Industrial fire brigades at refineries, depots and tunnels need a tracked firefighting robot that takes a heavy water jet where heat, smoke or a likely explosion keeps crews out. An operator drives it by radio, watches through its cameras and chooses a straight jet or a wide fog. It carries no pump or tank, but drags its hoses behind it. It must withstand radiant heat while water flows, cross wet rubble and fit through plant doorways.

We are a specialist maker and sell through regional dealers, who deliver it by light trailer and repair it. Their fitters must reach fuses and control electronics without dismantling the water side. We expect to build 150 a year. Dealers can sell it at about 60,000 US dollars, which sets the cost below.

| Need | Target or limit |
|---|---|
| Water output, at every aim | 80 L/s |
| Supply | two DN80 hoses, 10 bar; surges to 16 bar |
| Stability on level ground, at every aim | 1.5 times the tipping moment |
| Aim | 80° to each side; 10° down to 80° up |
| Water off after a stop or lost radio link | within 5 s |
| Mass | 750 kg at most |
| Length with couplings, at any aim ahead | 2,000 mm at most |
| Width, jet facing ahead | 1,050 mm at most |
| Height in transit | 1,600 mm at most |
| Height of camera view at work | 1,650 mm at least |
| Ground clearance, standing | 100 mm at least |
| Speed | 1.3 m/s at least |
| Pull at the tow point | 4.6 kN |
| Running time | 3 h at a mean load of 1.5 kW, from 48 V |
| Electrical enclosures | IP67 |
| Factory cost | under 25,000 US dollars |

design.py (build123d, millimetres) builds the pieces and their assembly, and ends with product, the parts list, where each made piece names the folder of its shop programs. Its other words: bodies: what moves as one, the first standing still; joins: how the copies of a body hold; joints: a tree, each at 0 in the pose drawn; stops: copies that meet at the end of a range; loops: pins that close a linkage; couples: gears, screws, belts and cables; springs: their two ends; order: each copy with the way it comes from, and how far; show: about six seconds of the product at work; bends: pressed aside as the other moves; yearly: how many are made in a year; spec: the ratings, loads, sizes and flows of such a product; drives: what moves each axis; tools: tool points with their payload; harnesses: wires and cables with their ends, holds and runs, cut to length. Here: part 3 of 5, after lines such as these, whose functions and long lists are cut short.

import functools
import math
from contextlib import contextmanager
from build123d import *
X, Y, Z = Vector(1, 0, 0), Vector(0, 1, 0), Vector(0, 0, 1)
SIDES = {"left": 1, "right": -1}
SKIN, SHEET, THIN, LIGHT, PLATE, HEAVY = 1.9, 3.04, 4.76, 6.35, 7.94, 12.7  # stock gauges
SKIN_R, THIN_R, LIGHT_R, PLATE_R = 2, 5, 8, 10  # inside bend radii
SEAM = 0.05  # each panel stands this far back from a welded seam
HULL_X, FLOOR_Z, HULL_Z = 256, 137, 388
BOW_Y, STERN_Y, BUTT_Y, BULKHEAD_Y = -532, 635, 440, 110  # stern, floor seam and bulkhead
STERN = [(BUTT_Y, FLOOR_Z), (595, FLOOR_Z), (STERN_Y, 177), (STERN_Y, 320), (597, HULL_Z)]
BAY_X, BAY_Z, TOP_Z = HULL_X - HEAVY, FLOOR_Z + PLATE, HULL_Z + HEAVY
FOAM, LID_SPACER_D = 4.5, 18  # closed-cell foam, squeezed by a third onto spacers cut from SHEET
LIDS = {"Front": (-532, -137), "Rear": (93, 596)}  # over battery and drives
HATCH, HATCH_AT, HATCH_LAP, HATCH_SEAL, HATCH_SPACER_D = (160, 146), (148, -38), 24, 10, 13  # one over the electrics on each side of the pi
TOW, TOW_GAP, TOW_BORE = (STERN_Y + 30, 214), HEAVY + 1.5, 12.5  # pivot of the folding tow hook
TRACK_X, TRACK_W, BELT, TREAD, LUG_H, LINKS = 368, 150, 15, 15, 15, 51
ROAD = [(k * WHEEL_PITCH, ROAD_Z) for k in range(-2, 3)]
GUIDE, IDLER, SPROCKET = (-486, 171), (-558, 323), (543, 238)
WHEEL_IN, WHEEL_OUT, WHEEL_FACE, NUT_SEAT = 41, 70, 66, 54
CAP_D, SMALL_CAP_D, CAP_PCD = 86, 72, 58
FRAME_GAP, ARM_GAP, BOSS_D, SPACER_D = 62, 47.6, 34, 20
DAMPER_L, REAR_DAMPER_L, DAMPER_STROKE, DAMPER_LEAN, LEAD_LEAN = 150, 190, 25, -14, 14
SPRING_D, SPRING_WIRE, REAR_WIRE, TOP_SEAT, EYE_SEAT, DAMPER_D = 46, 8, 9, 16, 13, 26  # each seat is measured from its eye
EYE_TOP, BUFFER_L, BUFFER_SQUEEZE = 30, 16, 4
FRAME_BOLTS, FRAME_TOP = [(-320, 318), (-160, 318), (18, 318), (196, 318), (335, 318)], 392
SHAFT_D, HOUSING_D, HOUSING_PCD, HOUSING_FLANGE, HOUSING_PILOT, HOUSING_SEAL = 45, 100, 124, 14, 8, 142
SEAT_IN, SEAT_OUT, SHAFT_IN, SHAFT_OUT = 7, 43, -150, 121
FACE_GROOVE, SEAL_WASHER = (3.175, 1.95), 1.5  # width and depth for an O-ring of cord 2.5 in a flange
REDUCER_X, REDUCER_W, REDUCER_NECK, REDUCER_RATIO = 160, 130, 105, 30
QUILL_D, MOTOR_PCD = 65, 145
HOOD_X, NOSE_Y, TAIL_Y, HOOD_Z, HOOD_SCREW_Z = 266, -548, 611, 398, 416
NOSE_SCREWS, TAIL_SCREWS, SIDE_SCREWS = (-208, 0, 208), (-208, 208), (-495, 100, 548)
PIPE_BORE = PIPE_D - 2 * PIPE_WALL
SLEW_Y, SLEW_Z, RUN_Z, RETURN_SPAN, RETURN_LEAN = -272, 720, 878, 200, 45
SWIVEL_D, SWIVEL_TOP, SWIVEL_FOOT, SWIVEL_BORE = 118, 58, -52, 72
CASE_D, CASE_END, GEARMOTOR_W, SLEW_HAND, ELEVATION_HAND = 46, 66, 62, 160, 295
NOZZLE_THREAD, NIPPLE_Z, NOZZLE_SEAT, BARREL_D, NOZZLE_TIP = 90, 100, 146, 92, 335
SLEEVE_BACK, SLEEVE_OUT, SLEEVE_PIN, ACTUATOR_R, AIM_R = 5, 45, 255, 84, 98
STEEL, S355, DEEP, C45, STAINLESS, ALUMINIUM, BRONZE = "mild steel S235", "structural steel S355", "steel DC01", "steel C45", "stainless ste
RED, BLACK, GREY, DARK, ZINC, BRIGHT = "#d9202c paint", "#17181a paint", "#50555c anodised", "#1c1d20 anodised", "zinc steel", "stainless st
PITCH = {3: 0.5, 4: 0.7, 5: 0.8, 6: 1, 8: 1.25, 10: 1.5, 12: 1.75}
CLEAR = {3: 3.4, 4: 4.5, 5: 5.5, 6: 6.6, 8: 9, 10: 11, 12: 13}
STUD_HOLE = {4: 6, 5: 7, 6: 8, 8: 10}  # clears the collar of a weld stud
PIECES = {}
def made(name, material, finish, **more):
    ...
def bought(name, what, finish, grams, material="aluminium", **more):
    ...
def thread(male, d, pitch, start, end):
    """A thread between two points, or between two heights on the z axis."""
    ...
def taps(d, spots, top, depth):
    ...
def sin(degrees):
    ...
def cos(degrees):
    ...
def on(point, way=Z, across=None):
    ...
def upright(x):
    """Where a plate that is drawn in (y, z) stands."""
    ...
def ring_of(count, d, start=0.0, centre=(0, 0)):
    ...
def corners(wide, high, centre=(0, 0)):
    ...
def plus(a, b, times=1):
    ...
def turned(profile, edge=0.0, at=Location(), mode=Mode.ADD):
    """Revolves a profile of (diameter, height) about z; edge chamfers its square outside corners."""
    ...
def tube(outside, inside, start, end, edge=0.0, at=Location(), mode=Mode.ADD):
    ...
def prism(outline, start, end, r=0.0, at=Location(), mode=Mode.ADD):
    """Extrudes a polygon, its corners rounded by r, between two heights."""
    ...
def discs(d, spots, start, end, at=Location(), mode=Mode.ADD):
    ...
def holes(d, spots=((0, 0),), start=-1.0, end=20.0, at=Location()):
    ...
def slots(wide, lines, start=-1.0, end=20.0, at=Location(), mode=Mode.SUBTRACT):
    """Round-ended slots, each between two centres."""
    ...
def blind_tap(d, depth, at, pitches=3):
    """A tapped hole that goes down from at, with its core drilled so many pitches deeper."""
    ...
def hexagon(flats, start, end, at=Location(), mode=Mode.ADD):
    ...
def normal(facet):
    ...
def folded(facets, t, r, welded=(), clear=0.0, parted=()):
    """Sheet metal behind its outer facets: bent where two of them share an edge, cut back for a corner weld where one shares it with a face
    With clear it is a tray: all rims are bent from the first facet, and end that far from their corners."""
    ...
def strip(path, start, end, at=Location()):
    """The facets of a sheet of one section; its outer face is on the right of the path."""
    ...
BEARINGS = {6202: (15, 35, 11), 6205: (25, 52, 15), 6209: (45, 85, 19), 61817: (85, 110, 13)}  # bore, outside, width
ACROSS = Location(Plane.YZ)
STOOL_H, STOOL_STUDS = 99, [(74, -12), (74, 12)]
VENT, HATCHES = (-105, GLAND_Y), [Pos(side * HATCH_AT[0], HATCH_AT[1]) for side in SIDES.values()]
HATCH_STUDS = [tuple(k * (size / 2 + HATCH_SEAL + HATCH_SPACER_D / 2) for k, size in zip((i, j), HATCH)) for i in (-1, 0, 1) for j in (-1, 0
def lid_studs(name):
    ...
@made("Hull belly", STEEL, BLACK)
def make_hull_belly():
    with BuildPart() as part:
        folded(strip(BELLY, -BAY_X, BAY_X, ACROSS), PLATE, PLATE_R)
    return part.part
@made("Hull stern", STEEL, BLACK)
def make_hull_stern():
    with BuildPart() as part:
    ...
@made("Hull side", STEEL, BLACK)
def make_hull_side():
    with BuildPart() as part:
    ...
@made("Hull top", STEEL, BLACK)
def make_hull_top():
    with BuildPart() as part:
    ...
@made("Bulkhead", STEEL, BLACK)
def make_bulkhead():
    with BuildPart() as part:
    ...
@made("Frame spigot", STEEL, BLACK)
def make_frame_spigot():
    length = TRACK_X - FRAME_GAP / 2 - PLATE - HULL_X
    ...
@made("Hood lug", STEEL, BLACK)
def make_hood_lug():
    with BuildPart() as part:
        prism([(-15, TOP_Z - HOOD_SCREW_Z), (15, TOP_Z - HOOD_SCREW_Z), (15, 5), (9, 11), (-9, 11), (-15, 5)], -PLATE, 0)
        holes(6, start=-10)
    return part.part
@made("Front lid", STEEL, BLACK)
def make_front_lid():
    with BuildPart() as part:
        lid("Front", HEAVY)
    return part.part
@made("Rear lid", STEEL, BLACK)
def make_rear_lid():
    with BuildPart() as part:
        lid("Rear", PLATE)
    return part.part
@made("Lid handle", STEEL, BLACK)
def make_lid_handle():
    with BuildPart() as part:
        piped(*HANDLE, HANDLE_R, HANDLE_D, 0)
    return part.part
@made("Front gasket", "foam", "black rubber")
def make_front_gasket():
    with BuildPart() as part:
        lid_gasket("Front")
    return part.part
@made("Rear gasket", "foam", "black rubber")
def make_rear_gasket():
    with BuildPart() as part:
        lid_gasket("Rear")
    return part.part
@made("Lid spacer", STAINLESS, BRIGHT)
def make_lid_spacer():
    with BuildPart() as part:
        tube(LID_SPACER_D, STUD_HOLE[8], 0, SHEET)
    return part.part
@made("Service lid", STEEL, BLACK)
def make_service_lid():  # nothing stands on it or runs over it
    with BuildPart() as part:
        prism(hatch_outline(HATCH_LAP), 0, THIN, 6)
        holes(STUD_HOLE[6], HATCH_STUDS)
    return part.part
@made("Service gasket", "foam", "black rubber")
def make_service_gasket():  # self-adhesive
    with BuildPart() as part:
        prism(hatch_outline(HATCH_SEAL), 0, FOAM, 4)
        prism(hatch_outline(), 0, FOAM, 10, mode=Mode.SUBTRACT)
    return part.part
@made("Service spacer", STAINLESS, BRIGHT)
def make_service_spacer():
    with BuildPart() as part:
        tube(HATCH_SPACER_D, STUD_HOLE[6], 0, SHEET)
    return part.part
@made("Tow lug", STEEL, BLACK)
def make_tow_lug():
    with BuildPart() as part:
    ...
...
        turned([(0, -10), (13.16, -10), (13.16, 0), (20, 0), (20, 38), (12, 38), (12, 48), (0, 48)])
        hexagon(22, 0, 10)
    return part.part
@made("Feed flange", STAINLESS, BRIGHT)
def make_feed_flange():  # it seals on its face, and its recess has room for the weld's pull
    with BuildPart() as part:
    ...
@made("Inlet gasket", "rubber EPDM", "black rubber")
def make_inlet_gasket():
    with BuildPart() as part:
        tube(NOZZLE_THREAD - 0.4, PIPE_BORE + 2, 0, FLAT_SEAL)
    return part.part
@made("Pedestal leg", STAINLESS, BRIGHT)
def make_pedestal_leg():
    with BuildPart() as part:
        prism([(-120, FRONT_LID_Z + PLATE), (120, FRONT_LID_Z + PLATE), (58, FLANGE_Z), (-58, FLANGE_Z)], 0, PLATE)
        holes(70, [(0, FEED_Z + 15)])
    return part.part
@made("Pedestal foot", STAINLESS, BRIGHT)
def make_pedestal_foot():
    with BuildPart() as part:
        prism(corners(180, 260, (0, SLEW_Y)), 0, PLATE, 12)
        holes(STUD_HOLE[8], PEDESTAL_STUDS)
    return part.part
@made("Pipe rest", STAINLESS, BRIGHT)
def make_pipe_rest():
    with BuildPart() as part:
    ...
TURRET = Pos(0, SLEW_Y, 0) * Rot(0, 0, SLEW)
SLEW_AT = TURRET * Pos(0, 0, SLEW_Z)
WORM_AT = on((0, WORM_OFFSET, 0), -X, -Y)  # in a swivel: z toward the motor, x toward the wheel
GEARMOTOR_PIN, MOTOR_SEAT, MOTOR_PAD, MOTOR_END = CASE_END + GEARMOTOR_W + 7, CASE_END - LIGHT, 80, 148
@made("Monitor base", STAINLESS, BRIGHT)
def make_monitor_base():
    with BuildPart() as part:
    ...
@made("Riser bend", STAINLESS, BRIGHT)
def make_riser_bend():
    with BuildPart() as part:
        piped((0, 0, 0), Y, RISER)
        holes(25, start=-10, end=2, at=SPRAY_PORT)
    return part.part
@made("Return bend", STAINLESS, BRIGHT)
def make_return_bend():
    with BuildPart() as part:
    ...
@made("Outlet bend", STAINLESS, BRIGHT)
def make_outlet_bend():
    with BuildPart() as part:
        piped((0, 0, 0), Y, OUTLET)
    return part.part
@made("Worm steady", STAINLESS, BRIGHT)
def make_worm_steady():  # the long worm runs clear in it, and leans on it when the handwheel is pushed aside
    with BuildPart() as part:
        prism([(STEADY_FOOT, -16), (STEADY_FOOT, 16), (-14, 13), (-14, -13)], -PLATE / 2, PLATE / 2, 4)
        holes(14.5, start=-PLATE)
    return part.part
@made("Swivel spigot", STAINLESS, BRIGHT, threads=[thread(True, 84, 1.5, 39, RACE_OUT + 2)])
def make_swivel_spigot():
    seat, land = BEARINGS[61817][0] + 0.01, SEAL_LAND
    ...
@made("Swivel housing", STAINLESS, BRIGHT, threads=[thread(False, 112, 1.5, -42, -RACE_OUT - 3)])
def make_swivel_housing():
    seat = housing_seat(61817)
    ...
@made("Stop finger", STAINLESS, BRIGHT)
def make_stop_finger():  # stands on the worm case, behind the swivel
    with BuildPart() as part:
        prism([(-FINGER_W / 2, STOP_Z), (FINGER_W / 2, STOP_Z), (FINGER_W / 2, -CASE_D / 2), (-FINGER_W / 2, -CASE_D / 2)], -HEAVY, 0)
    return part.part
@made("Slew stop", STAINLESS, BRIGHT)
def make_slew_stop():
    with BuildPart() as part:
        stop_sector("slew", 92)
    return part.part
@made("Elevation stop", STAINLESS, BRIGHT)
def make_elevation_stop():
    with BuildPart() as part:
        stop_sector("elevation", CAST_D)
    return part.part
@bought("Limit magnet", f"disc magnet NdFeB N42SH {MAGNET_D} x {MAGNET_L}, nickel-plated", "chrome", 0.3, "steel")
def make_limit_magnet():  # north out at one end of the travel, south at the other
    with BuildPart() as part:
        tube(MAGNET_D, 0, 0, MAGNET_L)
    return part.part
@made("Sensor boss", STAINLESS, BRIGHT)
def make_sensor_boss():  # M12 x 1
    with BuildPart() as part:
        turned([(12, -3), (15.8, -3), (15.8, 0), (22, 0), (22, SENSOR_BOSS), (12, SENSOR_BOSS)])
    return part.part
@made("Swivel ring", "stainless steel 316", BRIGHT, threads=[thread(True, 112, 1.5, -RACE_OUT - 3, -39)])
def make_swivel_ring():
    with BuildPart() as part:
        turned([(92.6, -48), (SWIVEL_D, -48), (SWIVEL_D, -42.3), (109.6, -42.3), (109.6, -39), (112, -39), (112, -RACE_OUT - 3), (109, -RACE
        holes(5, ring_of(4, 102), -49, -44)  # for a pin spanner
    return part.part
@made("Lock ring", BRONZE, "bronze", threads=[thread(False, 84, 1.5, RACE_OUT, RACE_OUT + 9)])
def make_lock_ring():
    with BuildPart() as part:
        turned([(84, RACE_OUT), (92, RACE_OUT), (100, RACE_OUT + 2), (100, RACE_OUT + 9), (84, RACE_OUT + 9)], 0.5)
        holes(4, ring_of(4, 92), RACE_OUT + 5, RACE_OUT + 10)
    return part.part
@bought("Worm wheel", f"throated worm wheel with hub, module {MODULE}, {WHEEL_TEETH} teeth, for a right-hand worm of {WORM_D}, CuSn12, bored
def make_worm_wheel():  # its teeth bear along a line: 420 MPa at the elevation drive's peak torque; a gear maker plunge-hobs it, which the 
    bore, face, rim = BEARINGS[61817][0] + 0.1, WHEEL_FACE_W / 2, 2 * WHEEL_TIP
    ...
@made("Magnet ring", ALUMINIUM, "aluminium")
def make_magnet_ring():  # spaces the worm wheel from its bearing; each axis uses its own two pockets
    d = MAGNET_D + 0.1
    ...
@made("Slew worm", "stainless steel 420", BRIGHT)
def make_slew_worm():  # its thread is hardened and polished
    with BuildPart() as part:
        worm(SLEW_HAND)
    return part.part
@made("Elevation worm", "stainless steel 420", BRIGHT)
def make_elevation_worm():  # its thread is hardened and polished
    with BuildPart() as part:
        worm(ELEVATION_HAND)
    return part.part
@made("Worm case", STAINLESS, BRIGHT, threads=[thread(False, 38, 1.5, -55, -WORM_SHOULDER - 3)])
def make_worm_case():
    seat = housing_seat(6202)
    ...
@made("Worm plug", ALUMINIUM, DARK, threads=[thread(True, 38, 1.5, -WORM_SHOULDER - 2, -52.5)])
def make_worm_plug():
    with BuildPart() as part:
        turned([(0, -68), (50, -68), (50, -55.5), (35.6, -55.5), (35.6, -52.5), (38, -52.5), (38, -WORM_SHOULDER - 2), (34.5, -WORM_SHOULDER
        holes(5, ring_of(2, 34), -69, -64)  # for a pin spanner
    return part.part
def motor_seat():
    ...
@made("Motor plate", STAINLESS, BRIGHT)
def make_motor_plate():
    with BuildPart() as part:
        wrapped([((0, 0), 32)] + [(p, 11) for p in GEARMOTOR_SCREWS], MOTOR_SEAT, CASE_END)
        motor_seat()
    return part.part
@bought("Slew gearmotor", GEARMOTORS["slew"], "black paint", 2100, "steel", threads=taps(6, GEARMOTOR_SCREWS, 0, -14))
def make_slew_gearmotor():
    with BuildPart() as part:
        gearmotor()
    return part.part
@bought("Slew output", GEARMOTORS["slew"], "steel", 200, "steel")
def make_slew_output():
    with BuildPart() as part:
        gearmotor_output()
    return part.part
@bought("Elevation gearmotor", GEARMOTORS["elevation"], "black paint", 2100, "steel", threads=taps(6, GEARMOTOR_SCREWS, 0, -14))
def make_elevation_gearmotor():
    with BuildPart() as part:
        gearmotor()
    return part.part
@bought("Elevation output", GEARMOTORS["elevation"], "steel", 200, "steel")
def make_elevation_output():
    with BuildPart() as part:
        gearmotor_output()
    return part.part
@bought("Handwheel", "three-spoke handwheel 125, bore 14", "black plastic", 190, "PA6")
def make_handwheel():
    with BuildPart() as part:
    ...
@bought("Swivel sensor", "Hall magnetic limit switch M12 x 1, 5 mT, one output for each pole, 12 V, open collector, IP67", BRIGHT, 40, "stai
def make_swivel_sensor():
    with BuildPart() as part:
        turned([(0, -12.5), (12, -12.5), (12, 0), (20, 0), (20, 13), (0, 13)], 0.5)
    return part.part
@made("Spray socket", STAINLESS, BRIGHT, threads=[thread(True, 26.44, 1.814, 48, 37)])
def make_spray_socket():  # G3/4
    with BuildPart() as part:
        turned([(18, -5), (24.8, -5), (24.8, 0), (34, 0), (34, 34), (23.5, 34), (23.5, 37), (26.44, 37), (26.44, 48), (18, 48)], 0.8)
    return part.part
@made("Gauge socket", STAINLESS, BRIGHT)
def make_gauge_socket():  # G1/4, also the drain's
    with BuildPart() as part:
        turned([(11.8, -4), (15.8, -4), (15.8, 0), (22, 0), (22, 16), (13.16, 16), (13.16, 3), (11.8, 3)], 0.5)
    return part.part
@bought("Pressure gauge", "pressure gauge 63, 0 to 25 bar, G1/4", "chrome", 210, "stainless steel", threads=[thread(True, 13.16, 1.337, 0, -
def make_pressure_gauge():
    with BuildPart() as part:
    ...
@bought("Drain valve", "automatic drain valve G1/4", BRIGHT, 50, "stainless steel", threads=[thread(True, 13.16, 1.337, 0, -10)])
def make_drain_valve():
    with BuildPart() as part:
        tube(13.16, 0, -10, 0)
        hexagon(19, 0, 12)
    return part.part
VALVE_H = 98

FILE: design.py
@bought("Spray valve", "solenoid valve G3/4, 24 V 10 W, 16 bar", BRIGHT, 750, "stainless steel", threads=[thread(False, 26.44, 1.814, 0, 15), thread(True, 26.44, 1.814, VALVE_H + 13, VALVE_H)])
def make_spray_valve():
    with BuildPart() as part:
        hexagon(32, 0, VALVE_H)
        tube(26.44, 0, VALVE_H, VALVE_H + 13)
        prism(corners(50, 56), -8, 34, 8, on((0, 0, 48), -X, Y))
        discs(9, corners(36, 42), 34, 39, on((0, 0, 48), -X, Y))
        turned([(0, 34), (26, 34), (26, 46), (14, 46), (14, 96), (19, 96), (19, 104), (0, 104)], 0.5, on((0, 0, 48), -X))
        discs(4, [(0, 10)], 40, 50, on((0, 0, 48), -X, Y))  # locates the coil
        holes(26.44, end=15)
        holes(18, end=VALVE_H + 14)
    return part.part


@bought("Valve coil", "solenoid valve G3/4, 24 V 10 W, 16 bar", "black plastic", 180, "copper")
def make_valve_coil():
    with BuildPart() as part:
        prism(corners(36, 32), 46, 96, 6)
        holes(14, start=45, end=97)
        holes(4, [(0, 10)], 45, 50)
    return part.part


SPRAY_THREAD, SPRAY_SEAT, SPRAY_RIM, SPRAY_TOP, SPRAY_HOLE, SPRAY_HOLES = 36, 92, 82, 107, 2, 24


def spray_head_blank():
    turned([(26.44, 0), (42, 0), (50, 6), (50, 24), (53, 25.5), (53, 26.5), (50, 28), (50, 62), (42, 68), (42, SPRAY_SEAT), (33.6, SPRAY_SEAT), (33.6, SPRAY_SEAT + 3), (SPRAY_THREAD, SPRAY_SEAT + 3),
            (SPRAY_THREAD, SPRAY_TOP), (0, SPRAY_TOP), (0, 98.5), (25, 91), (25, 18), (26.44, 18)], 0.5)


@made("Spray head", ALUMINIUM, DARK, threads=[thread(True, SPRAY_THREAD, 1.5, SPRAY_TOP, SPRAY_SEAT + 3)])
def make_spray_head():  # its jets, 2 L/s in all, strike the cone under the cap
    with BuildPart() as part:
        spray_head_blank()
        for x, y in ring_of(SPRAY_HOLES, 2):
            holes(SPRAY_HOLE, start=10, end=22, at=on((0, 0, SPRAY_SEAT - 3), (x, y, 0)))
    return part.part


@made("Spray cap", ALUMINIUM, DARK, threads=[thread(False, SPRAY_THREAD, 1.5, SPRAY_TOP, SPRAY_SEAT)])
def make_spray_cap():  # its hollow cone spreads the jets into one sheet, thrown 40 degrees down over hood and tracks
    with BuildPart() as part:
        turned([(SPRAY_THREAD, SPRAY_SEAT), (44, SPRAY_SEAT), (68, SPRAY_RIM), (70, SPRAY_RIM), (70, SPRAY_TOP), (SPRAY_THREAD, SPRAY_TOP)], 0.5)
    return part.part

# ---------------------------------------------------------------- nozzle: z along the jet from the elevation axis

BRACKET_Z = NIPPLE_Z + 5
NOZZLE_FOOT = BRACKET_Z + THIN
NIPPLE_SEAL, NIPPLE_LAND = 120, 125  # its O-ring lies in a closed groove and seals in the body's bore, so that diameters alone set the squeeze
ACTUATOR_SCREWS = [(-ACTUATOR_R, y) for y in (-32, 10)]
AIM_SCREWS = [(x, -AIM_R) for x in (-16, 16)]
STEM_D, STEM_FOOT, STEM_TOP, SHAPER_D, BARREL_SEAL = 18, NOZZLE_SEAT + PLATE, NOZZLE_TIP - 30, 87.6, 250
VANES, STEM_TIP, BARREL_GROOVE = (118, 190), (4, 100), 87.6
BAFFLE_D, FOG_ANGLE = 76, 120
FOG_SLOPE = cos(FOG_ANGLE / 2) / sin(FOG_ANGLE / 2)
FOG_TEETH, FOG_SLOT, FOG_RING, FOG_DEPTH = 30, 6.35, (53, 81), 7
SLEEVE_DRIVE = f"linear actuator 24 V 20 W, stroke {SLEEVE_BACK + SLEEVE_OUT}, 500 N, self-locking lead screw with end switches and position potentiometer, IP67"


def ring_groove(land, floor, middle):
    """Part of a turned profile: the groove for an O-ring of cord 2.5."""
    return [(land, middle - 1.75), (floor, middle - 1.75), (floor, middle + 1.75), (land, middle + 1.75)]


@made("Nozzle nipple", STAINLESS, BRIGHT, threads=[thread(True, NOZZLE_THREAD, 2, NOZZLE_SEAT, NIPPLE_LAND + 4)])
def make_nozzle_nipple():  # the bracket is welded against its collar from behind
    land = BARREL_D - 0.2
    with BuildPart() as part:
        turned([(PIPE_BORE, NIPPLE_Z), (98, NIPPLE_Z), (98, BRACKET_Z), (land, BRACKET_Z), *ring_groove(land, BARREL_D - 4, NIPPLE_SEAL), (land, NIPPLE_LAND), (86, NIPPLE_LAND), (86, NIPPLE_LAND + 4),
                (NOZZLE_THREAD, NIPPLE_LAND + 4), (NOZZLE_THREAD, NOZZLE_SEAT), (PIPE_BORE, NOZZLE_SEAT)], 1)
    return part.part


@made("Nozzle bracket", STAINLESS, BLACK)
def make_nozzle_bracket():
    with BuildPart() as part:
        discs(108, [(0, 0)], 0, THIN)
        prism(corners(70, 66, (15 - ACTUATOR_R, -11)), 0, THIN, 8)
        prism(corners(50, AIM_R - 12, (0, -29 - AIM_R / 2)), 0, THIN, 6)
        holes(BARREL_D + 0.2)
        holes(18, [(0, -AIM_R)])  # the camera's lead
        holes(CLEAR[5], ACTUATOR_SCREWS + AIM_SCREWS)
    return part.part


@made("Nozzle body", ALUMINIUM, DARK, threads=[thread(False, NOZZLE_THREAD, 2, NIPPLE_LAND + 3, NOZZLE_SEAT - 2)])
def make_nozzle_body():  # its lip and the baffle leave a ring gap of 2,160 mm2: 80 L/s at 7 bar
    foot, barrel, lip, pilot = BRACKET_Z + 7, BARREL_D - 0.2, NOZZLE_TIP - 15, SHAPER_D + 0.4
    mouth = [(NOZZLE_THREAD, NIPPLE_LAND + 3), (BARREL_D, NIPPLE_LAND + 2), (BARREL_D, foot + 3), (BARREL_D + 2, foot)]  # leads the O-ring in
    with BuildPart() as part:
        turned([*mouth, (102, foot), (102, 168), (barrel, 168), *ring_groove(barrel, BARREL_GROOVE, BARREL_SEAL),
                (barrel, lip + 8 * FOG_SLOPE), (SWIVEL_BORE + 16, lip + 8 * FOG_SLOPE), (SWIVEL_BORE, lip), (SWIVEL_BORE, 208), (PIPE_BORE, 190), (PIPE_BORE, STEM_FOOT),
                (pilot, STEM_FOOT), (pilot, STEM_FOOT - 4), (90.4, STEM_FOOT - 4), (90.4, NOZZLE_SEAT - 2), (NOZZLE_THREAD, NOZZLE_SEAT - 2)], 1)
    return part.part


@made("Stream shaper", STAINLESS, BRIGHT)
def make_stream_shaper():  # the ring that holds the vanes, clamped between nipple and body
    with BuildPart() as part:
        tube(SHAPER_D, PIPE_BORE - 1, 0, PLATE)
    return part.part


@made("Shaper vane", STAINLESS, BRIGHT)
def make_shaper_vane():  # four, one bore long, take the swirl out of the water and carry the stem
    tip = (PIPE_BORE - 1) / 2 - SEAM
    with BuildPart() as part:
        prism([(STEM_D / 2, VANES[0]), (tip, VANES[0]), (tip, VANES[1]), (STEM_D / 2, VANES[1])], -SKIN / 2, SKIN / 2, 1)
    return part.part


@made("Baffle stem", STAINLESS, BRIGHT)
def make_baffle_stem():
    with BuildPart() as part:
        turned([(0, STEM_TIP[1]), STEM_TIP, (STEM_D, VANES[0]), (STEM_D, STEM_TOP), (0, STEM_TOP)])
        blind_tap(10, 23, Pos(0, 0, STEM_TOP))
    return part.part


@made("Baffle", ALUMINIUM, "#5b626e anodised")
def make_baffle():
    face, rim = NOZZLE_TIP + 10, NOZZLE_TIP - 2
    with BuildPart() as part:
        turned([(10.5, STEM_TOP), (20, STEM_TOP), (BAFFLE_D - 32, rim - 16 * FOG_SLOPE), (BAFFLE_D, rim), (BAFFLE_D, face), (22.4, face), (10.5, face - 5.95)], 1)
    return part.part


@made("Nozzle sleeve", ALUMINIUM, DARK)
def make_nozzle_sleeve():  # drawn back it frees the fog cone; run out, its bore turns the cone into a straight jet
    with BuildPart() as part:
        turned([(BARREL_D, 171 + SLEEVE_BACK), (104, 171 + SLEEVE_BACK), (110, 200), (110, 236), (124, 240), (124, 270), (140, 274), (140, 312), (156, 312), (156, NOZZLE_TIP - 8), (148, NOZZLE_TIP - 8), (146, NOZZLE_TIP),
                (120, NOZZLE_TIP), (116, NOZZLE_TIP - 8), (BARREL_D + 0.8, NOZZLE_TIP - 16), (BARREL_D + 0.8, 276), (BARREL_D, 274)], 1)
        slots(FOG_SLOT, zip(*[ring_of(FOG_TEETH, 2 * r) for r in FOG_RING]), NOZZLE_TIP - FOG_DEPTH, NOZZLE_TIP + 1)
        blind_tap(6, 10.5, on((-62, 0, SLEEVE_PIN), -X), 2)
    return part.part


@made("Nozzle bumper", "rubber EPDM", "black rubber")
def make_nozzle_bumper():
    with BuildPart() as part:
        turned([(140, 276), (150, 276), (156, 284), (156, 312), (140, 312)])
        holes(8, ring_of(24, 160, 7.5), 275, 313)
    return part.part


@bought("Sleeve actuator", SLEEVE_DRIVE, "black paint", 620, threads=taps(5, ACTUATOR_SCREWS, NOZZLE_FOOT, -10))
def make_sleeve_actuator():
    with BuildPart() as part:
        prism(corners(38, 72, (-ACTUATOR_R, -16)), NOZZLE_FOOT, NOZZLE_FOOT + 30, 14)
        tube(26, 0, NOZZLE_FOOT, 228, 1, Pos(-ACTUATOR_R, 0))
        tube(34, 0, NOZZLE_FOOT, 205, 2, Pos(-ACTUATOR_R, -33))
        holes(14.1, [(-ACTUATOR_R, 0)], 160, 230)
        holes(20.1, [(-ACTUATOR_R, 0)], 160 - SLEEVE_BACK, 175 + SLEEVE_OUT)
        holes(5, ACTUATOR_SCREWS, NOZZLE_FOOT, NOZZLE_FOOT + 10)
    return part.part


@bought("Sleeve rod", SLEEVE_DRIVE, "chrome", 110, "stainless steel")
def make_sleeve_rod():
    eye = on((0, 0, SLEEVE_PIN), -X)
    with BuildPart() as part:
        turned([(0, 160), (20, 160), (20, 175), (14, 175), (14, SLEEVE_PIN), (0, SLEEVE_PIN)], at=Pos(-ACTUATOR_R, 0))
        tube(16, 0, 62, ACTUATOR_R + 9, 0.5, eye)
        holes(6.2, start=60, end=100, at=eye)
    return part.part


@bought("Aiming camera", "camera 12 V 2 W, IP68", "black paint", 180, threads=taps(5, AIM_SCREWS, NOZZLE_FOOT, -10))
def make_aiming_camera():
    with BuildPart() as part:
        prism(corners(48, 48, (0, -AIM_R)), NOZZLE_FOOT, NOZZLE_FOOT + 42, 5)
        prism(corners(40, 40, (0, -AIM_R)), NOZZLE_FOOT + 38, NOZZLE_FOOT + 42, 3, mode=Mode.SUBTRACT)
        tube(24, 16, NOZZLE_FOOT + 38, NOZZLE_FOOT + 41, at=Pos(0, -AIM_R))
        holes(5, AIM_SCREWS, NOZZLE_FOOT, NOZZLE_FOOT + 10)
    return part.part


# ---------------------------------------------------------------- electrics

STERN_SLOPE = strip(STERN, -BAY_X, BAY_X, ACROSS)[-1]
STERN_PORTS = {name: on(sum(STERN_SLOPE, Vector()) / 4 + X * x, normal(STERN_SLOPE), X) for name, x in (("Key switch", 50), ("Charging socket", -50))}
CONTROLLER, CONTROLLER_STUDS, CONTROLLER_SIZE = (310, 212), (186, 80), (168, 104, 55)
TRUNK_Z = 320
GROMMET_HOLE, GROMMETS = 46, [(x, TRUNK_Z) for x in (-212, 0, 212)]
FAN, FAN_SCREWS, FAN_AT = 80, 71.5, (-95, 335)
TRAY_Z = BAY_Z + PLATE
BATTERY_Z = TRAY_Z + SHEET
BATTERY, BATTERY_Y = (390, 246, 222), -272
BATTERY_PORTS, BATTERY_FLANGE = {"plus": (-50, 170), "minus": (-158, 130), "key": (-100, 195), "auxiliary": (90, 170)}, 10
FUSE_STUD, CONTACTOR_STUD = 36, 20
TERMINALS = {"B+": -50, "B-": 50, "U": -25, "V": 0, "W": 25}  # cage clamps along the top of a controller
BATTERY_FEET = corners(416, 180, (0, BATTERY_Y))
MOUNTS, MOUNT_H = corners(416, 122, (0, HATCH_AT[1])), 15
PANEL_Z = TRAY_Z + MOUNT_H + THIN
BOARD_T, STANDOFF = 1.6, 8
MAIN_BOARD, MAIN_BOARD_AT = (136, 184), (130, HATCH_AT[1])  # its plugs and screws lie under the left service lid; fuses, contactor and traction lugs under the right
MAIN_BOARD_HOLES = [(x, y) for x in (-54, 3, 60) for y in (-66, 0, 66)]
UNITS = {"Converter": ((8, -88), (100, 62, 40)), "Video radio": ((29, 20), (56, 76, 28)), "Data radio": ((-33, 20), (56, 76, 28)), "Main fuse": ((-150, -92), (96, 34, 26)),
         "Contactor": ((-105, 5), (64, 64, 58)), "Minus post": ((-158, -32), (26, 26, 85)), "Charge fuse": ((-178, 28), (44, 16, 22))}  # place and size on the electrical plate
BOX, BOX_AT = (104, 200, 70), TURRET * Pos(-134, 28, 847)
BUSH_L = 6  # blind weld bushes carry the board; those in the rim stop the lid with its foam squeezed by a third
BOX_BOARD_Z, BOX_LID_Z = SKIN + BUSH_L, BOX[2] + BUSH_L
BOX_BOARD = (68, 186)
BOX_BOARD_HOLES = [(x, y) for x in (-29, 29) for y in (-24, 86)]
BOX_STUDS, BOX_LID_SCREWS = corners(44, 56, (-2, 40)), [(x, y) for x in (-44, 44) for y in (-85, 0, 85)]
SOCKETS = {name: (23 * (k % 3 - 1), -84 + 22 * (k // 3)) for k, name in enumerate(("sleeve", "elevation sensor", "elevation motor", "camera", "slew sensor", "valve", "slew motor"))}
SUPPLY_SOCKET = (8, -36)
AERIAL_AT, BOX_VENT, BOX_VENT_SCREWS = (10, -70), (-24, 46), ring_of(4, 34)


def unit_screws(name):
    return [(0, side * (UNITS[name][1][1] / 2 + 7)) for side in (1, -1)]


def cased_unit(name, r=4):
    wide, deep, high = UNITS[name][1]
    prism(corners(wide, deep), 0, high, r)
    prism(corners(20, deep + 26), 0, 3, 4)
    holes(CLEAR[4], unit_screws(name))


@made("Bay tray", STEEL, BLACK)
def make_bay_tray():
    with BuildPart() as part:
        prism(corners(450, 490, (0, -140)), 0, PLATE, 10)
        for y, deep in ((BATTERY_Y, 150), (-16, 170)):
            prism(corners(330, deep, (0, y)), 0, PLATE, 20, mode=Mode.SUBTRACT)
        holes(6, MOUNTS)
        holes(8, BATTERY_FEET)
    return part.part


@made("Battery pad", "foam", "black rubber")
def make_battery_pad():
    with BuildPart() as part:
        prism(corners(440, 220, (0, BATTERY_Y)), 0, FOAM, 6)
        holes(LID_SPACER_D + 1, BATTERY_FEET)
    return part.part


@bought("Battery", "lithium battery pack 48 V 105 Ah in a flanged steel case, with flying leads, BMS protection, thermistors and a fused 15 A auxiliary output", "#24508c paint", 46000, "steel")
def make_battery():  # its leads are dead until the key is turned
    wide, deep, high = BATTERY
    with BuildPart() as part:
        prism(corners(wide, deep, (0, BATTERY_Y)), 0, high, 6)
        prism(corners(438, 214, (0, BATTERY_Y)), 0, BATTERY_FLANGE, 6)
        holes(CLEAR[8], BATTERY_FEET)
    return part.part


@bought("Rubber mount", "rubber mount 20 x 15, M6 stud and M6 thread", "black rubber", 15, "steel", threads=[thread(True, 6, 1, 0, -7), thread(False, 6, 1, MOUNT_H, MOUNT_H - 8)])
def make_rubber_mount():
    with BuildPart() as part:
        turned([(0, -7), (6, -7), (6, 0), (20, 0), (20, MOUNT_H), (6, MOUNT_H), (6, MOUNT_H - 8), (0, MOUNT_H - 8)])
    return part.part


@made("Electrical plate", ALUMINIUM, "aluminium")
def make_electrical_plate():
    with BuildPart() as part:
        prism(corners(436, 212, (0, -29)), -THIN, 0, 8)
        holes(CLEAR[6], MOUNTS, -6)
        holes(4, [plus(UNITS[name][0], p) for name in UNITS for p in unit_screws(name)], -6)
        holes(3, [plus(MAIN_BOARD_AT, p) for p in MAIN_BOARD_HOLES], -6)
    return part.part


@bought("Converter", "DC/DC converter 48 V to 24 V 480 W, current-limited", "aluminium", 650)
def make_converter():
    with BuildPart() as part:
        cased_unit("Converter")
        slots(4, [((x, -40), (x, 40)) for x in range(-21, 22, 7)], 30, 41)
    return part.part


@bought("Video radio", "four-channel video radio 1.4 GHz, 12 V 12 W", "dark grey paint", 260)
def make_video_radio():
    with BuildPart() as part:
        cased_unit("Video radio")
    return part.part


@bought("Data radio", "data radio 1.4 GHz with 433 MHz fallback, 12 V 3 W, serial", "aluminium", 180)
def make_data_radio():
    with BuildPart() as part:
        cased_unit("Data radio")
    return part.part


@bought("Main fuse", "fuse 150 A 80 V in holder, M8 studs", "black plastic", 130, "PA6")
def make_main_fuse():
    with BuildPart() as part:
        cased_unit("Main fuse")
        discs(8, ring_of(2, 2 * FUSE_STUD), 26, 40)
    return part.part


@bought("Charge fuse", "fuse 15 A 80 V in holder with ideal blocking diode, 6.3 mm tabs", "black plastic", 35, "PA6")
def make_charge_fuse():  # lets current into the battery only, so the charging socket is dead
    with BuildPart() as part:
        cased_unit("Charge fuse")
    return part.part


@bought("Contactor", "sealed contactor 200 A with precharge resistor, coil 24 V 4 W, M8 studs", "black plastic", 430, "PA6")
def make_contactor():
    with BuildPart() as part:
        cased_unit("Contactor", 20)
        discs(8, ring_of(2, 2 * CONTACTOR_STUD), 58, 72)
    return part.part


@bought("Minus post", "insulated terminal post 250 A, M8 stud", "black plastic", 110, "PA6")
def make_minus_post():
    with BuildPart() as part:
        cased_unit("Minus post", 10)
        tube(8, 0, 85, 105)
    return part.part


@bought("Motor controller", "brushless motor controller 48 V, 75 A (150 A peak), CAN, brake output", "aluminium", 1900)
def make_motor_controller():
    long, high, deep = CONTROLLER_SIZE
    with BuildPart() as part:
        prism(corners(long + 32, high), 0, 6, 5)
        prism(corners(long, high), 0, deep, 5)
        prism(corners(128, 12, (0, high / 2)), deep - 30, deep - 4, 2)
        holes(STUD_HOLE[6], corners(*CONTROLLER_STUDS))
    return part.part


@bought("Fan", "fan 80 x 25, 24 V 3 W", "black plastic", 90, "PA6")
def make_fan():
    with BuildPart() as part:
        prism(corners(FAN, FAN), 0, 25, 4)
        holes(FAN - 4, end=26)
        discs(32, [(0, 0)], 0, 22)
        slots(4, [((0, 0), p) for p in ring_of(4, FAN - 2, 45)], 0, 4, mode=Mode.ADD)
        holes(CLEAR[4], corners(FAN_SCREWS, FAN_SCREWS), end=26)
    return part.part


@bought("Grommet", "open grommet for a 46 hole, bore 38", "black rubber", 12, "rubber EPDM")
def make_grommet():
    with BuildPart() as part:
        turned([(38, -3), (49, -3), (49, 0), (GROMMET_HOLE, 0), (GROMMET_HOLE, PLATE), (52, PLATE), (52, PLATE + 3), (38, PLATE + 3)], 1)
    return part.part


@functools.cache
def make_gland(bore):
    with BuildPart() as part:
        hexagon(19, 0, 3.5)
        turned([(0, -8), (16, -8), (16, 5.5), (21, 5.5), (21, 19), (15, 25), (0, 25)])
        holes(bore, start=-9, end=26)
    return part.part


@bought("Vent plug", "membrane vent M16 x 1.5, IP68", "black plastic", 6, "PA6", threads=[thread(True, 16, 1.5, 0, -10)])
def make_vent_plug():
    with BuildPart() as part:
        hexagon(20, 0, 8)
        tube(16, 0, -10, 0)
    return part.part


@bought("Board standoff", "brass hex standoff M3 x 8, male and female", "brass", 2, "brass", threads=[thread(True, 3, 0.5, 0, -4), thread(False, 3, 0.5, STANDOFF, STANDOFF - 6)])
def make_board_standoff():
    with BuildPart() as part:
        hexagon(5.5, 0, STANDOFF)
        tube(3, 0, -4, 0)
        holes(3, start=STANDOFF - 6)
    return part.part


@made("Main board", "FR4", "green")
def make_main_board():
    with BuildPart() as part:
        prism(corners(*MAIN_BOARD), 0, BOARD_T)
        holes(3.2, MAIN_BOARD_HOLES)
    return part.part


@made("Monitor board", "FR4", "green")
def make_monitor_board():
    with BuildPart() as part:
        prism(corners(*BOX_BOARD), 0, BOARD_T)
        holes(3.2, BOX_BOARD_HOLES)
    return part.part


@made("Box bracket", STAINLESS, BLACK)
def make_box_bracket():  # holds the slew motor and the control box; z along the worm, y up
    top = BOX_AT.position.Z - SLEW_Z
    with BuildPart() as part:
        folded(strip([(-48, MOTOR_SEAT), (top, MOTOR_SEAT), (top, CASE_END + 106)], -48, 42, ACROSS), LIGHT, 12)
        motor_seat()
        holes(STUD_HOLE[5], BOX_STUDS, -8, 1, (SLEW_AT * WORM_AT).inverse() * BOX_AT)
    return part.part


BOX_SECTION = [(-BOX[0] / 2, BOX[2]), (-BOX[0] / 2, 0), (BOX[0] / 2, 0), (BOX[0] / 2, BOX[2])]


@made("Control box", DEEP, BLACK)
def make_control_box():
    with BuildPart() as part:
        folded(strip(BOX_SECTION, -BOX[1] / 2, BOX[1] / 2, Location(Plane.XZ)), SKIN, SKIN_R)
        holes(12.4, list(SOCKETS.values()))
        holes(17.4, [SUPPLY_SOCKET])
    return part.part


@made("Box end", DEEP, BLACK)
def make_box_end():
    with BuildPart() as part:
        prism(BOX_SECTION, 0, SKIN)
        fillet(part.edges().filter_by(Axis.Z).group_by(Axis.Y)[0], SKIN + SKIN_R)
    return part.part


@made("Box front", DEEP, BLACK)
def make_box_front():
    with BuildPart() as part:
        add(make_box_end())
        holes(10, [BOX_VENT])
    return part.part


@bought("Box vent", "flanged membrane vent with sealing ring, four M4, IP67", "black plastic", 15, "PA6")
def make_box_vent():
    with BuildPart() as part:
        turned([(0, 0), (44, 0), (44, BUSH_L + 2), (20, BUSH_L + 2), (20, 15), (0, 15)], 1)
        holes(7, BOX_VENT_SCREWS, end=BUSH_L)
        holes(CLEAR[4], BOX_VENT_SCREWS)
    return part.part


def box_top(t, hatch=True):
    prism(corners(BOX[0], BOX[1] + 2 * SKIN), 0, t, 2)
    if hatch:
        prism(corners(BOX_BOARD[0] + 2, BOX_BOARD[1] + 2), 0, t, 2, mode=Mode.SUBTRACT)


@made("Box rim", STEEL, BLACK)
def make_box_rim():
    with BuildPart() as part:
        box_top(SHEET)
        holes(6.1, BOX_LID_SCREWS)
    return part.part


@made("Box lid", DEEP, BLACK)
def make_box_lid():
    with BuildPart() as part:
        box_top(SKIN, hatch=False)
        holes(CLEAR[4] + 0.3, BOX_LID_SCREWS)
        holes(12.4, [AERIAL_AT])
    return part.part


@made("Box gasket", "foam", "black rubber")
def make_box_gasket():
    with BuildPart() as part:
        box_top(FOAM)
        holes(7, BOX_LID_SCREWS)
    return part.part


def box_socket(d):
    turned([(0, BOX_BOARD_Z), (d + 3, BOX_BOARD_Z), (d + 3, SKIN), (d, SKIN), (d, -10), (0, -10)], 0.4)


@bought("Box socket", "M12 board-mount panel socket with sealing ring, IP67", "chrome", 12, "brass", threads=[thread(True, 12, 1, SKIN, -10)])
def make_box_socket():
    with BuildPart() as part:
        box_socket(12)
    return part.part


@bought("Supply socket", "M17 board-mount panel socket with sealing ring, seven poles of 14 A, IP67", "chrome", 25, "brass", threads=[thread(True, 17, 1, SKIN, -10)])
def make_supply_socket():
    with BuildPart() as part:
        box_socket(17)
    return part.part


def panel_unit(d, depth, *front):
    """A threaded body that goes through a panel from outside, and the profile of what stands before it."""
    turned([(0, -depth), (d, -depth), (d, 0), *front], 0.5)


def panel_thread(d):
    return [thread(True, d, 1 if d == 12 else 1.5, 0, -8 if d == 12 else -16)]


LAMP = "LED lamp 24 V 12 W, IP68, M60 body"


@bought("Lamp", LAMP, "black paint", 170, threads=panel_thread(60))
def make_lamp():
    with BuildPart() as part:
        panel_unit(60, 40, (69, 0), (69, 3), (63, 3), (63, 1), (0, 1))
    return part.part


@bought("Lamp lens", LAMP, "#f4f4f0 plastic", 15, "PC")
def make_lamp_lens():
    with BuildPart() as part:
        tube(63, 0, 1, 4)
        for p in [(0, 0), *ring_of(6, 39)]:
            turned([(0, 4), (18, 4), (10, 6.5), (0, 7)], at=Pos(*p))
    return part.part


@bought("Nose camera", "camera with infrared thermometer 12 V 2 W, IP68, M30 body", "#33302e plastic", 70, threads=panel_thread(30))
def make_nose_camera():
    with BuildPart() as part:
        panel_unit(30, 40, (35, 0), (35, 2.5), (27, 2.5), (25, 1), (0, 1))
    return part.part


@bought("Obstacle sensor", "ultrasonic obstacle sensor with warning light ring 12 V 2 W, M42 body", "white plastic", 90, "PA6", threads=panel_thread(42))
def make_obstacle_sensor():
    with BuildPart() as part:
        panel_unit(42, 40, (49, 0), (49, 2), (41, 3), (41, 1.5), (38, 1.5), (37, 6), (0, 7))
    return part.part


SOUNDER_STUDS = ring_of(2, 64, 90)


@bought("Sounder", "alarm sounder 24 V 3 W, IP67", "black plastic", 60, "ABS")
def make_sounder():
    with BuildPart() as part:
        prism(corners(76, 50), -22, 0, 6)
        prism(corners(18, 78), -3, 0, 4)
        holes(STUD_HOLE[4], SOUNDER_STUDS, -4)
        prism(corners(70, 44), -3, 0, 3, mode=Mode.SUBTRACT)
    return part.part


@bought("Key switch", "key switch 22 mm, 48 V 2 A, IP67", "chrome", 45, threads=panel_thread(22))
def make_key_switch():
    with BuildPart() as part:
        panel_unit(22, 36, (29, 0), (29, 4), (20, 6), (20, 12), (0, 12))
    return part.part


@bought("Charging socket", "capped charging socket 22 mm, 60 V 20 A, IP67", "black plastic", 35, "PA6", threads=panel_thread(22))
def make_charging_socket():
    with BuildPart() as part:
        panel_unit(22, 26, (30, 0), (30, 3), (26, 3), (26, 16), (0, 16))
    return part.part


@bought("Stop button", "latching emergency stop button 22 mm, opening contact 24 V 3 A, IP67", "#c8141e plastic", 70, "PA6", threads=panel_thread(22))
def make_stop_button():
    with BuildPart() as part:
        panel_unit(22, 26, (30, 0), (30, 36), (20, 36), (20, 48), (38, 48), (38, 56), (26, 63), (0, 65))
    return part.part


@bought("Antenna", "glass-fibre rod antenna 1.4 GHz, 20 x 600, M22 base", "#dcdde4 plastic", 260, "PA6", threads=panel_thread(22))
def make_antenna():
    with BuildPart() as part:
        panel_unit(22, 18, (28, 0), (28, 8), (23, 8), (23, 90), (19, 90), (19, 568), (24, 568), (24, 612), (0, 612))
    return part.part


@bought("Whip", "whip antenna 433 MHz, M22 base", "chrome", 70, "stainless steel", threads=panel_thread(22))
def make_whip():
    with BuildPart() as part:
        panel_unit(22, 18, (28, 0), (28, 6), (15, 8), (15, 130), (8, 145), (3, 150), (3, 305), (0, 305))
    return part.part


@bought("Stub aerial", "stub aerial with receiver for the monitor's hand remote, 3.3 V, M12 base", "black plastic", 15, "PA6", threads=panel_thread(12))
def make_stub_aerial():
    with BuildPart() as part:
        panel_unit(12, 10, (16, 0), (16, 3), (8, 5), (6, 44), (0, 44))
    return part.part


@made("Stool", STEEL, BLACK)
def make_stool():  # carries an antenna or the stop button under the deck
    with BuildPart() as part:
        folded(strip([(88, LIGHT), (42, LIGHT), (42, STOOL_H), (-20, STOOL_H)], -22, 22, Location(Plane.XZ)), LIGHT, LIGHT_R)
        holes(22.4, start=STOOL_H - 8, end=STOOL_H)
        holes(STUD_HOLE[6], STOOL_STUDS)
    return part.part


@bought("Head camera", "camera 12 V 3 W, IP67, M42 nose", "#15181d plastic", 160, threads=[thread(True, CAMERA_THREAD, 1.5, 6, -SKIN)])
def make_head_camera():
    with BuildPart() as part:
        turned([(0, -55), (50, -55), (50, -SKIN), (CAMERA_THREAD, -SKIN), (CAMERA_THREAD, 6), (32, 6), (28, 4), (0, 4)], 0.5)
    return part.part


@bought("Gas sensor", "flammable gas, temperature and humidity sensor 12 V 1 W, CAN", "grey plastic", 140, "ABS", threads=taps(4, GAS_SCREWS, 0, -8))
def make_gas_sensor():
    with BuildPart() as part:
        prism(corners(110, 26, (0, GAS_SCREWS[0][1])), 0, 46, 4)
        holes(4, GAS_SCREWS, end=8)
    return part.part


def feed_through():
    panel_unit(22, 16, (27, 0), (27, 3), (17, 3), (17, 10), (0, 10))


@bought("Deck socket", "M17 feed-through, seven poles of 14 A, M22 body, IP67", "chrome", 45, "brass", threads=panel_thread(22))
def make_deck_socket():
    with BuildPart() as part:
        feed_through()
    return part.part


@bought("Nose socket", "M17 feed-through, 17 poles, M22 body, IP67", "chrome", 45, "brass", threads=panel_thread(22))
def make_nose_socket():  # the hood's loom is plugged in here, through the slot under the plinth
    with BuildPart() as part:
        feed_through()
    return part.part


CLIP_FOOT = 4


@functools.cache
def make_cable_clip(bore):
    with BuildPart() as part:
        prism(corners(20, 20), 0, 2, 2)
        prism(corners(bore + 4, 10), 0, CLIP_FOOT + bore + 2)
        holes(bore, start=-11, at=on((0, 0, CLIP_FOOT + bore / 2), Y))
    return part.part


# ---------------------------------------------------------------- assembly: places, bodies, joins and order

PLACES, BODIES, JOINS, JOINTS, STOPS, LOOPS, COUPLES, SPRINGS, BENDS, DRIVES, ORDER = {}, {"hull": []}, [], [], [], [], [], [], [], [], []
BENCHES = [ORDER]
FLIP = Rot(180, 0, 0)


def put(piece, *places, body="hull", way=None, travel=60, then=(), beside=False, step=(), **joins):
    """Fits copies of a piece. Each comes from its own +z unless way is given; then: further moves of its way out; beside: in the step before; joins: kind=the copies that it is joined to."""
    names, steps, last = [], BENCHES[-1], None
    for at in places:
        PLACES.setdefault(piece, []).append(at)
        names.append(name := f"{piece}-{len(PLACES[piece])}")
        BODIES.setdefault(body, []).append(name)
        JOINS.extend([name, other, kind] for kind, others in joins.items() for other in ([others] if isinstance(others, str) else others))
        side = [round(v, 6) for v in (Plane(at).z_dir if way is None else way)]
        if beside or side == last:
            steps[-1]["put"].append(name)
        elif then:
            steps.append({"put": [name], "path": [list(move) for move in (Vector(side) * travel, *then)]})
        else:
            steps.append({"put": [name], **(dict(step) or ({"from": side, "travel": travel} if steps else {}))})
        last = side
    return names[0] if len(names) == 1 else names


@contextmanager
def group(name, way=None, travel=100, **step):
    """What is built aside and then fitted as one."""
    BENCHES.append([])
    yield
    steps = BENCHES.pop()
    BENCHES[-1] += [{"group": name, "steps": steps}, {"put": ["@" + name], **({} if way is None else {"from": list(way), "travel": travel}), **step}]

def standard(name, what, **more):
    PIECES[name] = {"bought": what, **more}
    return name


def screws(kind, d, length, places, **how):
    """A2-70; each one that has no lock nut is set with threadlocker."""
    norm = {"Cap": "ISO4762", "Button": "ISO7380", "Sunk": "ISO10642"}[kind]
    return put(standard(f"{kind} screw M{d}x{length}", f"{norm} M{d}x{length}", finish=BRIGHT), *places, **{"travel": length + 3, **how})


def lock_nuts(d, places, **how):
    return put(standard(f"Lock nut M{d}", f"ISO10511 M{d}"), *places, **{"travel": 25, **how})


def weld_studs(d, length, base, places, **how):
    what = f"weld stud ISO 13918 PT M{d} x {length}"
    piece = standard(f"Weld stud M{d}x{length}", what, finish="steel", material=STEEL, grams=math.ceil(d * d * length / 190), threads=[thread(True, d, PITCH[d], length, 1.5)])
    return put(piece, *places, weld=base, **how)


def weld_bushes(d, length, base, places, **how):
    what = f"blind tapped weld stud ISO 13918 IT M{d} x {length}"
    piece = standard(f"Weld bush M{d}x{length}", what, finish="steel", material=STEEL, grams=d / 5, threads=[thread(False, d, PITCH[d], length, 0.8)])
    return put(piece, *places, weld=base, **how)


def panel_nuts(d, places, **how):
    pitch = 1 if d < 20 else 1.5
    return put(standard(f"Panel nut M{d}", f"panel nut M{d} x {pitch}", finish="chrome", material="brass", grams=d // 2, threads=[thread(False, d, pitch, 0, 5)]), *places, **{"travel": 12 if d < 20 else 45, **how})


def bearing(number, at, shaft, housing, **how):
    """shaft, housing: (body, copy), the copy None where the ring is a sliding fit."""
    bore, outside, wide = BEARINGS[number]
    what = {"bought": f"BEARING {number}"} if bore < 25 else {"bought": f"ball bearing {number}-2RS, {bore} x {outside} x {wide}", "finish": "steel", "material": "steel", "grams": {6205: 65, 6209: 205, 61817: 135}[number]}
    names = []
    for ring, (body, seat) in (("Inner", shaft), ("Outer", housing)):
        PIECES[f"{ring} ring {number}"] = what
        names.append(put(f"{ring} ring {number}", at, body=body, beside=ring == "Outer", press=seat or [], **how))
    return names


def key(wide, high, length, at, floor, middle, **how):
    name = standard(f"Key {wide}x{high}x{length}", f"parallel key DIN 6885 A {wide} x {high} x {length}", finish="steel", material="steel", grams=round(wide * high * length / 135))
    return put(name, at * on((floor, 0, middle), X, Z), **{"travel": 15, **how})


def o_ring(bore, cord, at, **how):
    return put(standard(f"O ring {bore}x{cord}", f"ORING {bore}x{cord}", material="rubber NBR"), at, step={"in_place": "opened"}, **how)


def pin(d, length, at, **how):
    return put(standard(f"Pin {d}x{length}", f"spring pin ISO 8752 {d} x {length}", finish="steel", material="stainless steel", grams=round(d * d * length / 250)), at, travel=length + 3, **how)


HOLDS = {}


def clip(name, bore, base, point, up, along, **how):
    """A cable clamp bonded to the copy base."""
    at = on(point, up, along.cross(up))
    piece = standard(f"Cable clip {bore}", f"adhesive-bonded cable clamp for {bore} mm", finish="black plastic", material="PA6", grams=3)
    HOLDS[name] = {"by": put(piece, at, glue=base, **how), "at": list(at.position + up * (CLIP_FOOT + bore / 2)), "along": list(along)}


def spots(at, points, z=0.0, under=False):
    return [at * Pos(*p, z) * (FLIP if under else Location()) for p in points]


def joint(name, kind, parent, at, axis=None, **more):
    JOINTS.append({"name": name, "type": kind, "on": parent, "moves": name, "at": list(at.position), "axis": list(Plane(at).z_dir if axis is None else axis), **more})


def outboard(side, spot, x=TRACK_X):
    """On an axis across the robot, z pointing outward."""
    return on((side * x, *spot), X * side, Y)


def pair(gap, t, middle=0.0):
    """Two upright plates, gap apart."""
    return [upright(middle + gap / 2), upright(middle - gap / 2 - t)]


HOOD_FIXINGS = [on((x, NOSE_Y, HOOD_SCREW_Z), -Y, X) for x in NOSE_SCREWS] + [on((side * HOOD_X, y, HOOD_SCREW_Z), X * side, Y * side) for side in (1, -1) for y in SIDE_SCREWS]
TAIL_FIXINGS = [on((x, TAIL_Y, HOOD_SCREW_Z), Y, -X) for x in TAIL_SCREWS]
CONTROLLERS = [on((side * BAY_X, *CONTROLLER), -X * side, -Y * side) for side in SIDES.values()]
BULKHEAD_AT = on((0, BULKHEAD_Y + PLATE, 0), -Y, X)


def weld_hull():
    with group("hull"):  # tight MAG seams in a jig; what is fixed to its skin sits on weld studs, so that no screw hole leads inside
        belly = put("Hull belly", Location())
        stern = put("Hull stern", Location(), way=Y, weld=belly)
        walls = [put("Hull side", at, way=X * side, weld=[belly, stern]) for side, at in zip((1, -1), pair(2 * BAY_X, HEAVY))]
        put("Bay tray", Pos(0, 0, BAY_Z), travel=300, weld=belly)
        for wall, at in zip(walls, CONTROLLERS):
            weld_studs(6, 16, wall, spots(at, corners(*CONTROLLER_STUDS)), travel=30, then=[Z * 300])
        put("Bulkhead", BULKHEAD_AT, way=Z, travel=300, weld=[belly, *walls])
        top = put("Hull top", Pos(0, 0, HULL_Z), weld=[belly, stern, *walls])
        put("Hood lug", *[at * Pos(0, 0, -SKIN) for at in HOOD_FIXINGS + TAIL_FIXINGS], way=Z, weld=top)  # tacked to fit the hood
        for name, length in zip(LIDS, (30, 25)):
            weld_studs(8, length, top, spots(Location(), lid_studs(name), TOP_Z))
        weld_studs(6, 16, top, [at for hatch in HATCHES for at in spots(hatch, HATCH_STUDS, TOP_Z)])
        for side, wall in zip((1, -1), walls):
            put("Frame spigot", *[outboard(side, p, HULL_X) for p in FRAME_BOLTS], weld=wall)
        put("Tow lug", *[at * Pos(*TOW) for at in pair(TOW_GAP, HEAVY)], way=Y, weld=stern)


def fit_hull_units():
    put("Grommet", *spots(BULKHEAD_AT, GROMMETS), travel=20, snap="Bulkhead-1")
    for k, (name, side) in enumerate(SIDES.items(), 1):
        for bay, y in (("front", 64), ("rear", 200)):
            clip(f"{name} {bay}", 18, f"Hull side-{k}", (side * BAY_X, y, TRUNK_Z), -X * side, Y, travel=40, then=[-Y * 60, Z * 200])
        put("Motor controller", CONTROLLERS[k - 1], travel=80, then=[Z * 300])
        lock_nuts(6, spots(CONTROLLERS[k - 1], corners(*CONTROLLER_STUDS), 6), travel=80, then=[Z * 300])


def fit_drive(name, side):
    track, rotor = f"{name} track", f"{name} rotor"
    at, gear = outboard(side, SPROCKET, HULL_X), outboard(side, SPROCKET, REDUCER_X)
    motor = gear * REDUCER_INPUT * Rot(0, 0, 90 - 90 * side)
    with group(f"{name} gear unit", path=[[-44 * side, 0, 0], [0, -53, 0], [0, 0, 300]]):
        put("Reducer case", gear)
        output = put("Reducer output", gear, body=track, beside=True)
        quill = put("Reducer input", motor, body=rotor, beside=True)
        with group(f"{name} motor", -Y):
            stator = put("Drive motor", motor)
            armature = put("Drive rotor", motor, body=rotor, beside=True)
            key(6, 6, 28, motor, 7.5, -28, body=rotor)
        screws("Cap", 8, 25, spots(motor, ring_of(4, MOTOR_PCD, 45), 14))
    with group(f"{name} shaft cartridge", X * side, 170):  # the gear unit hangs on a hoist until the screws are in
        housing = put("Drive housing", at)
        shaft = put("Drive shaft", at, body=track, travel=240)
        bearing(6209, at * Pos(0, 0, SEAT_OUT), (track, shaft), ("hull", housing), travel=100)
        bearing(6209, at * Pos(0, 0, SEAT_IN) * FLIP, (track, shaft), ("hull", housing), travel=170)
        put("Circlip", at * Pos(0, 0, SEAT_IN - BEARINGS[6209][2]) * FLIP, body=track, travel=150, snap=shaft)
        put("Shaft seal", at * Pos(0, 0, 65.5), press=housing)
        o_ring(HOUSING_SEAL, 2.5, at * Pos(0, 0, FACE_GROOVE[1] - 1.25))
        key(14, 9, QUILL_KEY_L, at, KEY_FLOOR, QUILL_KEY, body=track)
        key(14, 9, HUB_KEY_L, at, KEY_FLOOR, HUB_KEY, body=track)
    put("Seal washer", *spots(at, ring_of(6, HOUSING_PCD, 30), HOUSING_FLANGE))
    screws("Cap", 10, 45, spots(at, ring_of(6, HOUSING_PCD, 30), HOUSING_FLANGE + SEAL_WASHER))
    put("Sprocket hub", at, body=track, travel=80)
    put("End plate", at * Pos(0, 0, SHAFT_OUT + 1), body=track)
    screws("Cap", 12, 30, [at * Pos(0, 0, SHAFT_OUT + 1 + LIGHT)], body=track)
    joint(track, "hinge", "hull", at, X)
    joint(rotor, "hinge", "hull", motor)
    COUPLES.append({"follows": rotor, "drive": track, "ratio": REDUCER_RATIO * side, "between": [quill, output], "unit": True})
    DRIVES.append({"joint": track, "by": [stator, armature], "rated": 270, "peak": 540, "speed": 600, "brake": True})


OUTER_WHEELS = {side: [] for side in SIDES.values()}


def fit_wheel(name, at, piece):
    """The axle is held by a hex key through the nut's hollow socket."""
    tyre = put(piece, at, body=name)
    put("Axle nut", at * Pos(0, 0, NUT_SEAT), body=name, travel=25)
    put("Small hub cap" if piece == "Small wheel" else "Hub cap", at * Pos(0, 0, WHEEL_FACE), body=name)
    screws("Sunk", 4, 16, spots(at, ring_of(4, CAP_PCD, 45), WHEEL_FACE + LIGHT), body=name)
    return tyre


def fit_wheels(name, parent, hub, side, spot, piece):
    """A live axle in two sealed bearings, with its inner wheel; the outer one follows the track."""
    middle = outboard(side, spot)
    axle = put("Axle", middle, body=name, travel=130)
    for at in (middle * FLIP, middle):
        bearing(6205, at * Pos(0, 0, HUB_SEAT), (name, axle), (parent, hub))
    tyre = fit_wheel(name, middle * FLIP, piece)
    OUTER_WHEELS[side].append((name, middle, piece, tyre))
    joint(name, "hinge", parent, middle, X)
    number = (3 - side) // 2
    COUPLES.append({"follows": name, "drive": f"{name.split()[0]} track", "between": [tyre, f"Sprocket-{number}"], "belt": f"Track-{number}"})


def through_bolts(d, length, side, points, half, **how):
    screws("Cap", d, length, [outboard(side, p, TRACK_X + half) for p in points], **how)
    lock_nuts(d, [outboard(side, p, TRACK_X - half) * FLIP for p in points], **how)


def arm_swing(k):
    """The angle through which an arm closes its damper."""
    a, b = math.dist(PIVOTS[k], LOWER_EYES[k]), math.dist(PIVOTS[k], UPPER_EYES[k])
    opening = lambda length: math.degrees(math.acos((a * a + b * b - length * length) / (2 * a * b)))
    return round(opening(DAMPER_LENGTHS[k]) - opening(DAMPER_LENGTHS[k] - DAMPER_STROKE), 2)


def fit_station(name, side, k):
    arm, damper, rod = (f"{name} {part} {k + 1}" for part in ("arm", "damper", "damper rod"))
    pivot, upper, lower = (outboard(side, p[k]) for p in (PIVOTS, UPPER_EYES, LOWER_EYES))
    strut = on(upper.position, upper.position - lower.position, X)
    foot, from_below = strut * Pos(0, 0, -DAMPER_LENGTHS[k]), {"way": -Plane(strut).z_dir}
    sized = lambda piece: piece if DAMPER_LENGTHS[k] == DAMPER_L else f"Rear {piece.lower()}"
    with group(arm, Vector(0, 0.2 if k else -0.25, -1).normalized(), 250):
        with group(f"{arm} weldment"):
            plates = [at * Pos(*PIVOTS[k]) for at in pair(ARM_GAP, LIGHT, side * TRACK_X)]
            first = put("Arm plate" if k else "Lead arm plate", plates[1], body=arm)
            boss = put("Pivot boss", pivot, body=arm, way=X, weld=first)
            hubs = [put("Wheel hub", outboard(side, p), body=arm, way=X, weld=first) for p in ([ROAD[k]] if k else [ROAD[k], GUIDE])]
            put("Arm plate" if k else "Lead arm plate", plates[0], body=arm, weld=[boss, *hubs])
        put("Pivot bush", pivot, body=arm, travel=80, press=boss)
        put("Frame spacer", pivot, travel=80)
        with group(damper, Plane(strut).z_dir):
            barrel = put(sized("Damper body"), strut, body=damper)
            piston = put(sized("Damper rod"), strut, body=rod, beside=True)
            buffer = put("Bump buffer", foot * Pos(0, 0, EYE_TOP), body=rod, **from_below)
            spring = put(sized("Spring"), foot * Pos(0, 0, EYE_SEAT), travel=DAMPER_LENGTHS[k], **from_below)
            put("Damper eye", foot, body=rod, **from_below)  # set with threadlocker
            put("Frame sleeve", upper, travel=70)
            put("Arm sleeve", lower, body=arm)
        through_bolts(10, 75, side, [LOWER_EYES[k]], ARM_GAP / 2 + LIGHT, body=arm)
    joint(arm, "hinge", "hull", pivot, X, range=[0, arm_swing(k)])
    joint(damper, "hinge", "hull", upper, X)
    joint(rod, "slide", damper, strut, range=[0, DAMPER_STROKE])
    LOOPS.append({"between": [rod, arm], "at": list(lower.position), "axis": list(X)})
    STOPS.extend({"joint": arm, "at": angle, "between": [piston, barrel]} for angle in (0, arm_swing(k)))
    BENDS.append([buffer, barrel])
    SPRINGS.append({"copy": spring, "from": [damper, list((strut * Pos(0, 0, -TOP_SEAT)).position)], "to": [rod, list((foot * Pos(0, 0, EYE_SEAT)).position)]})
    return hubs
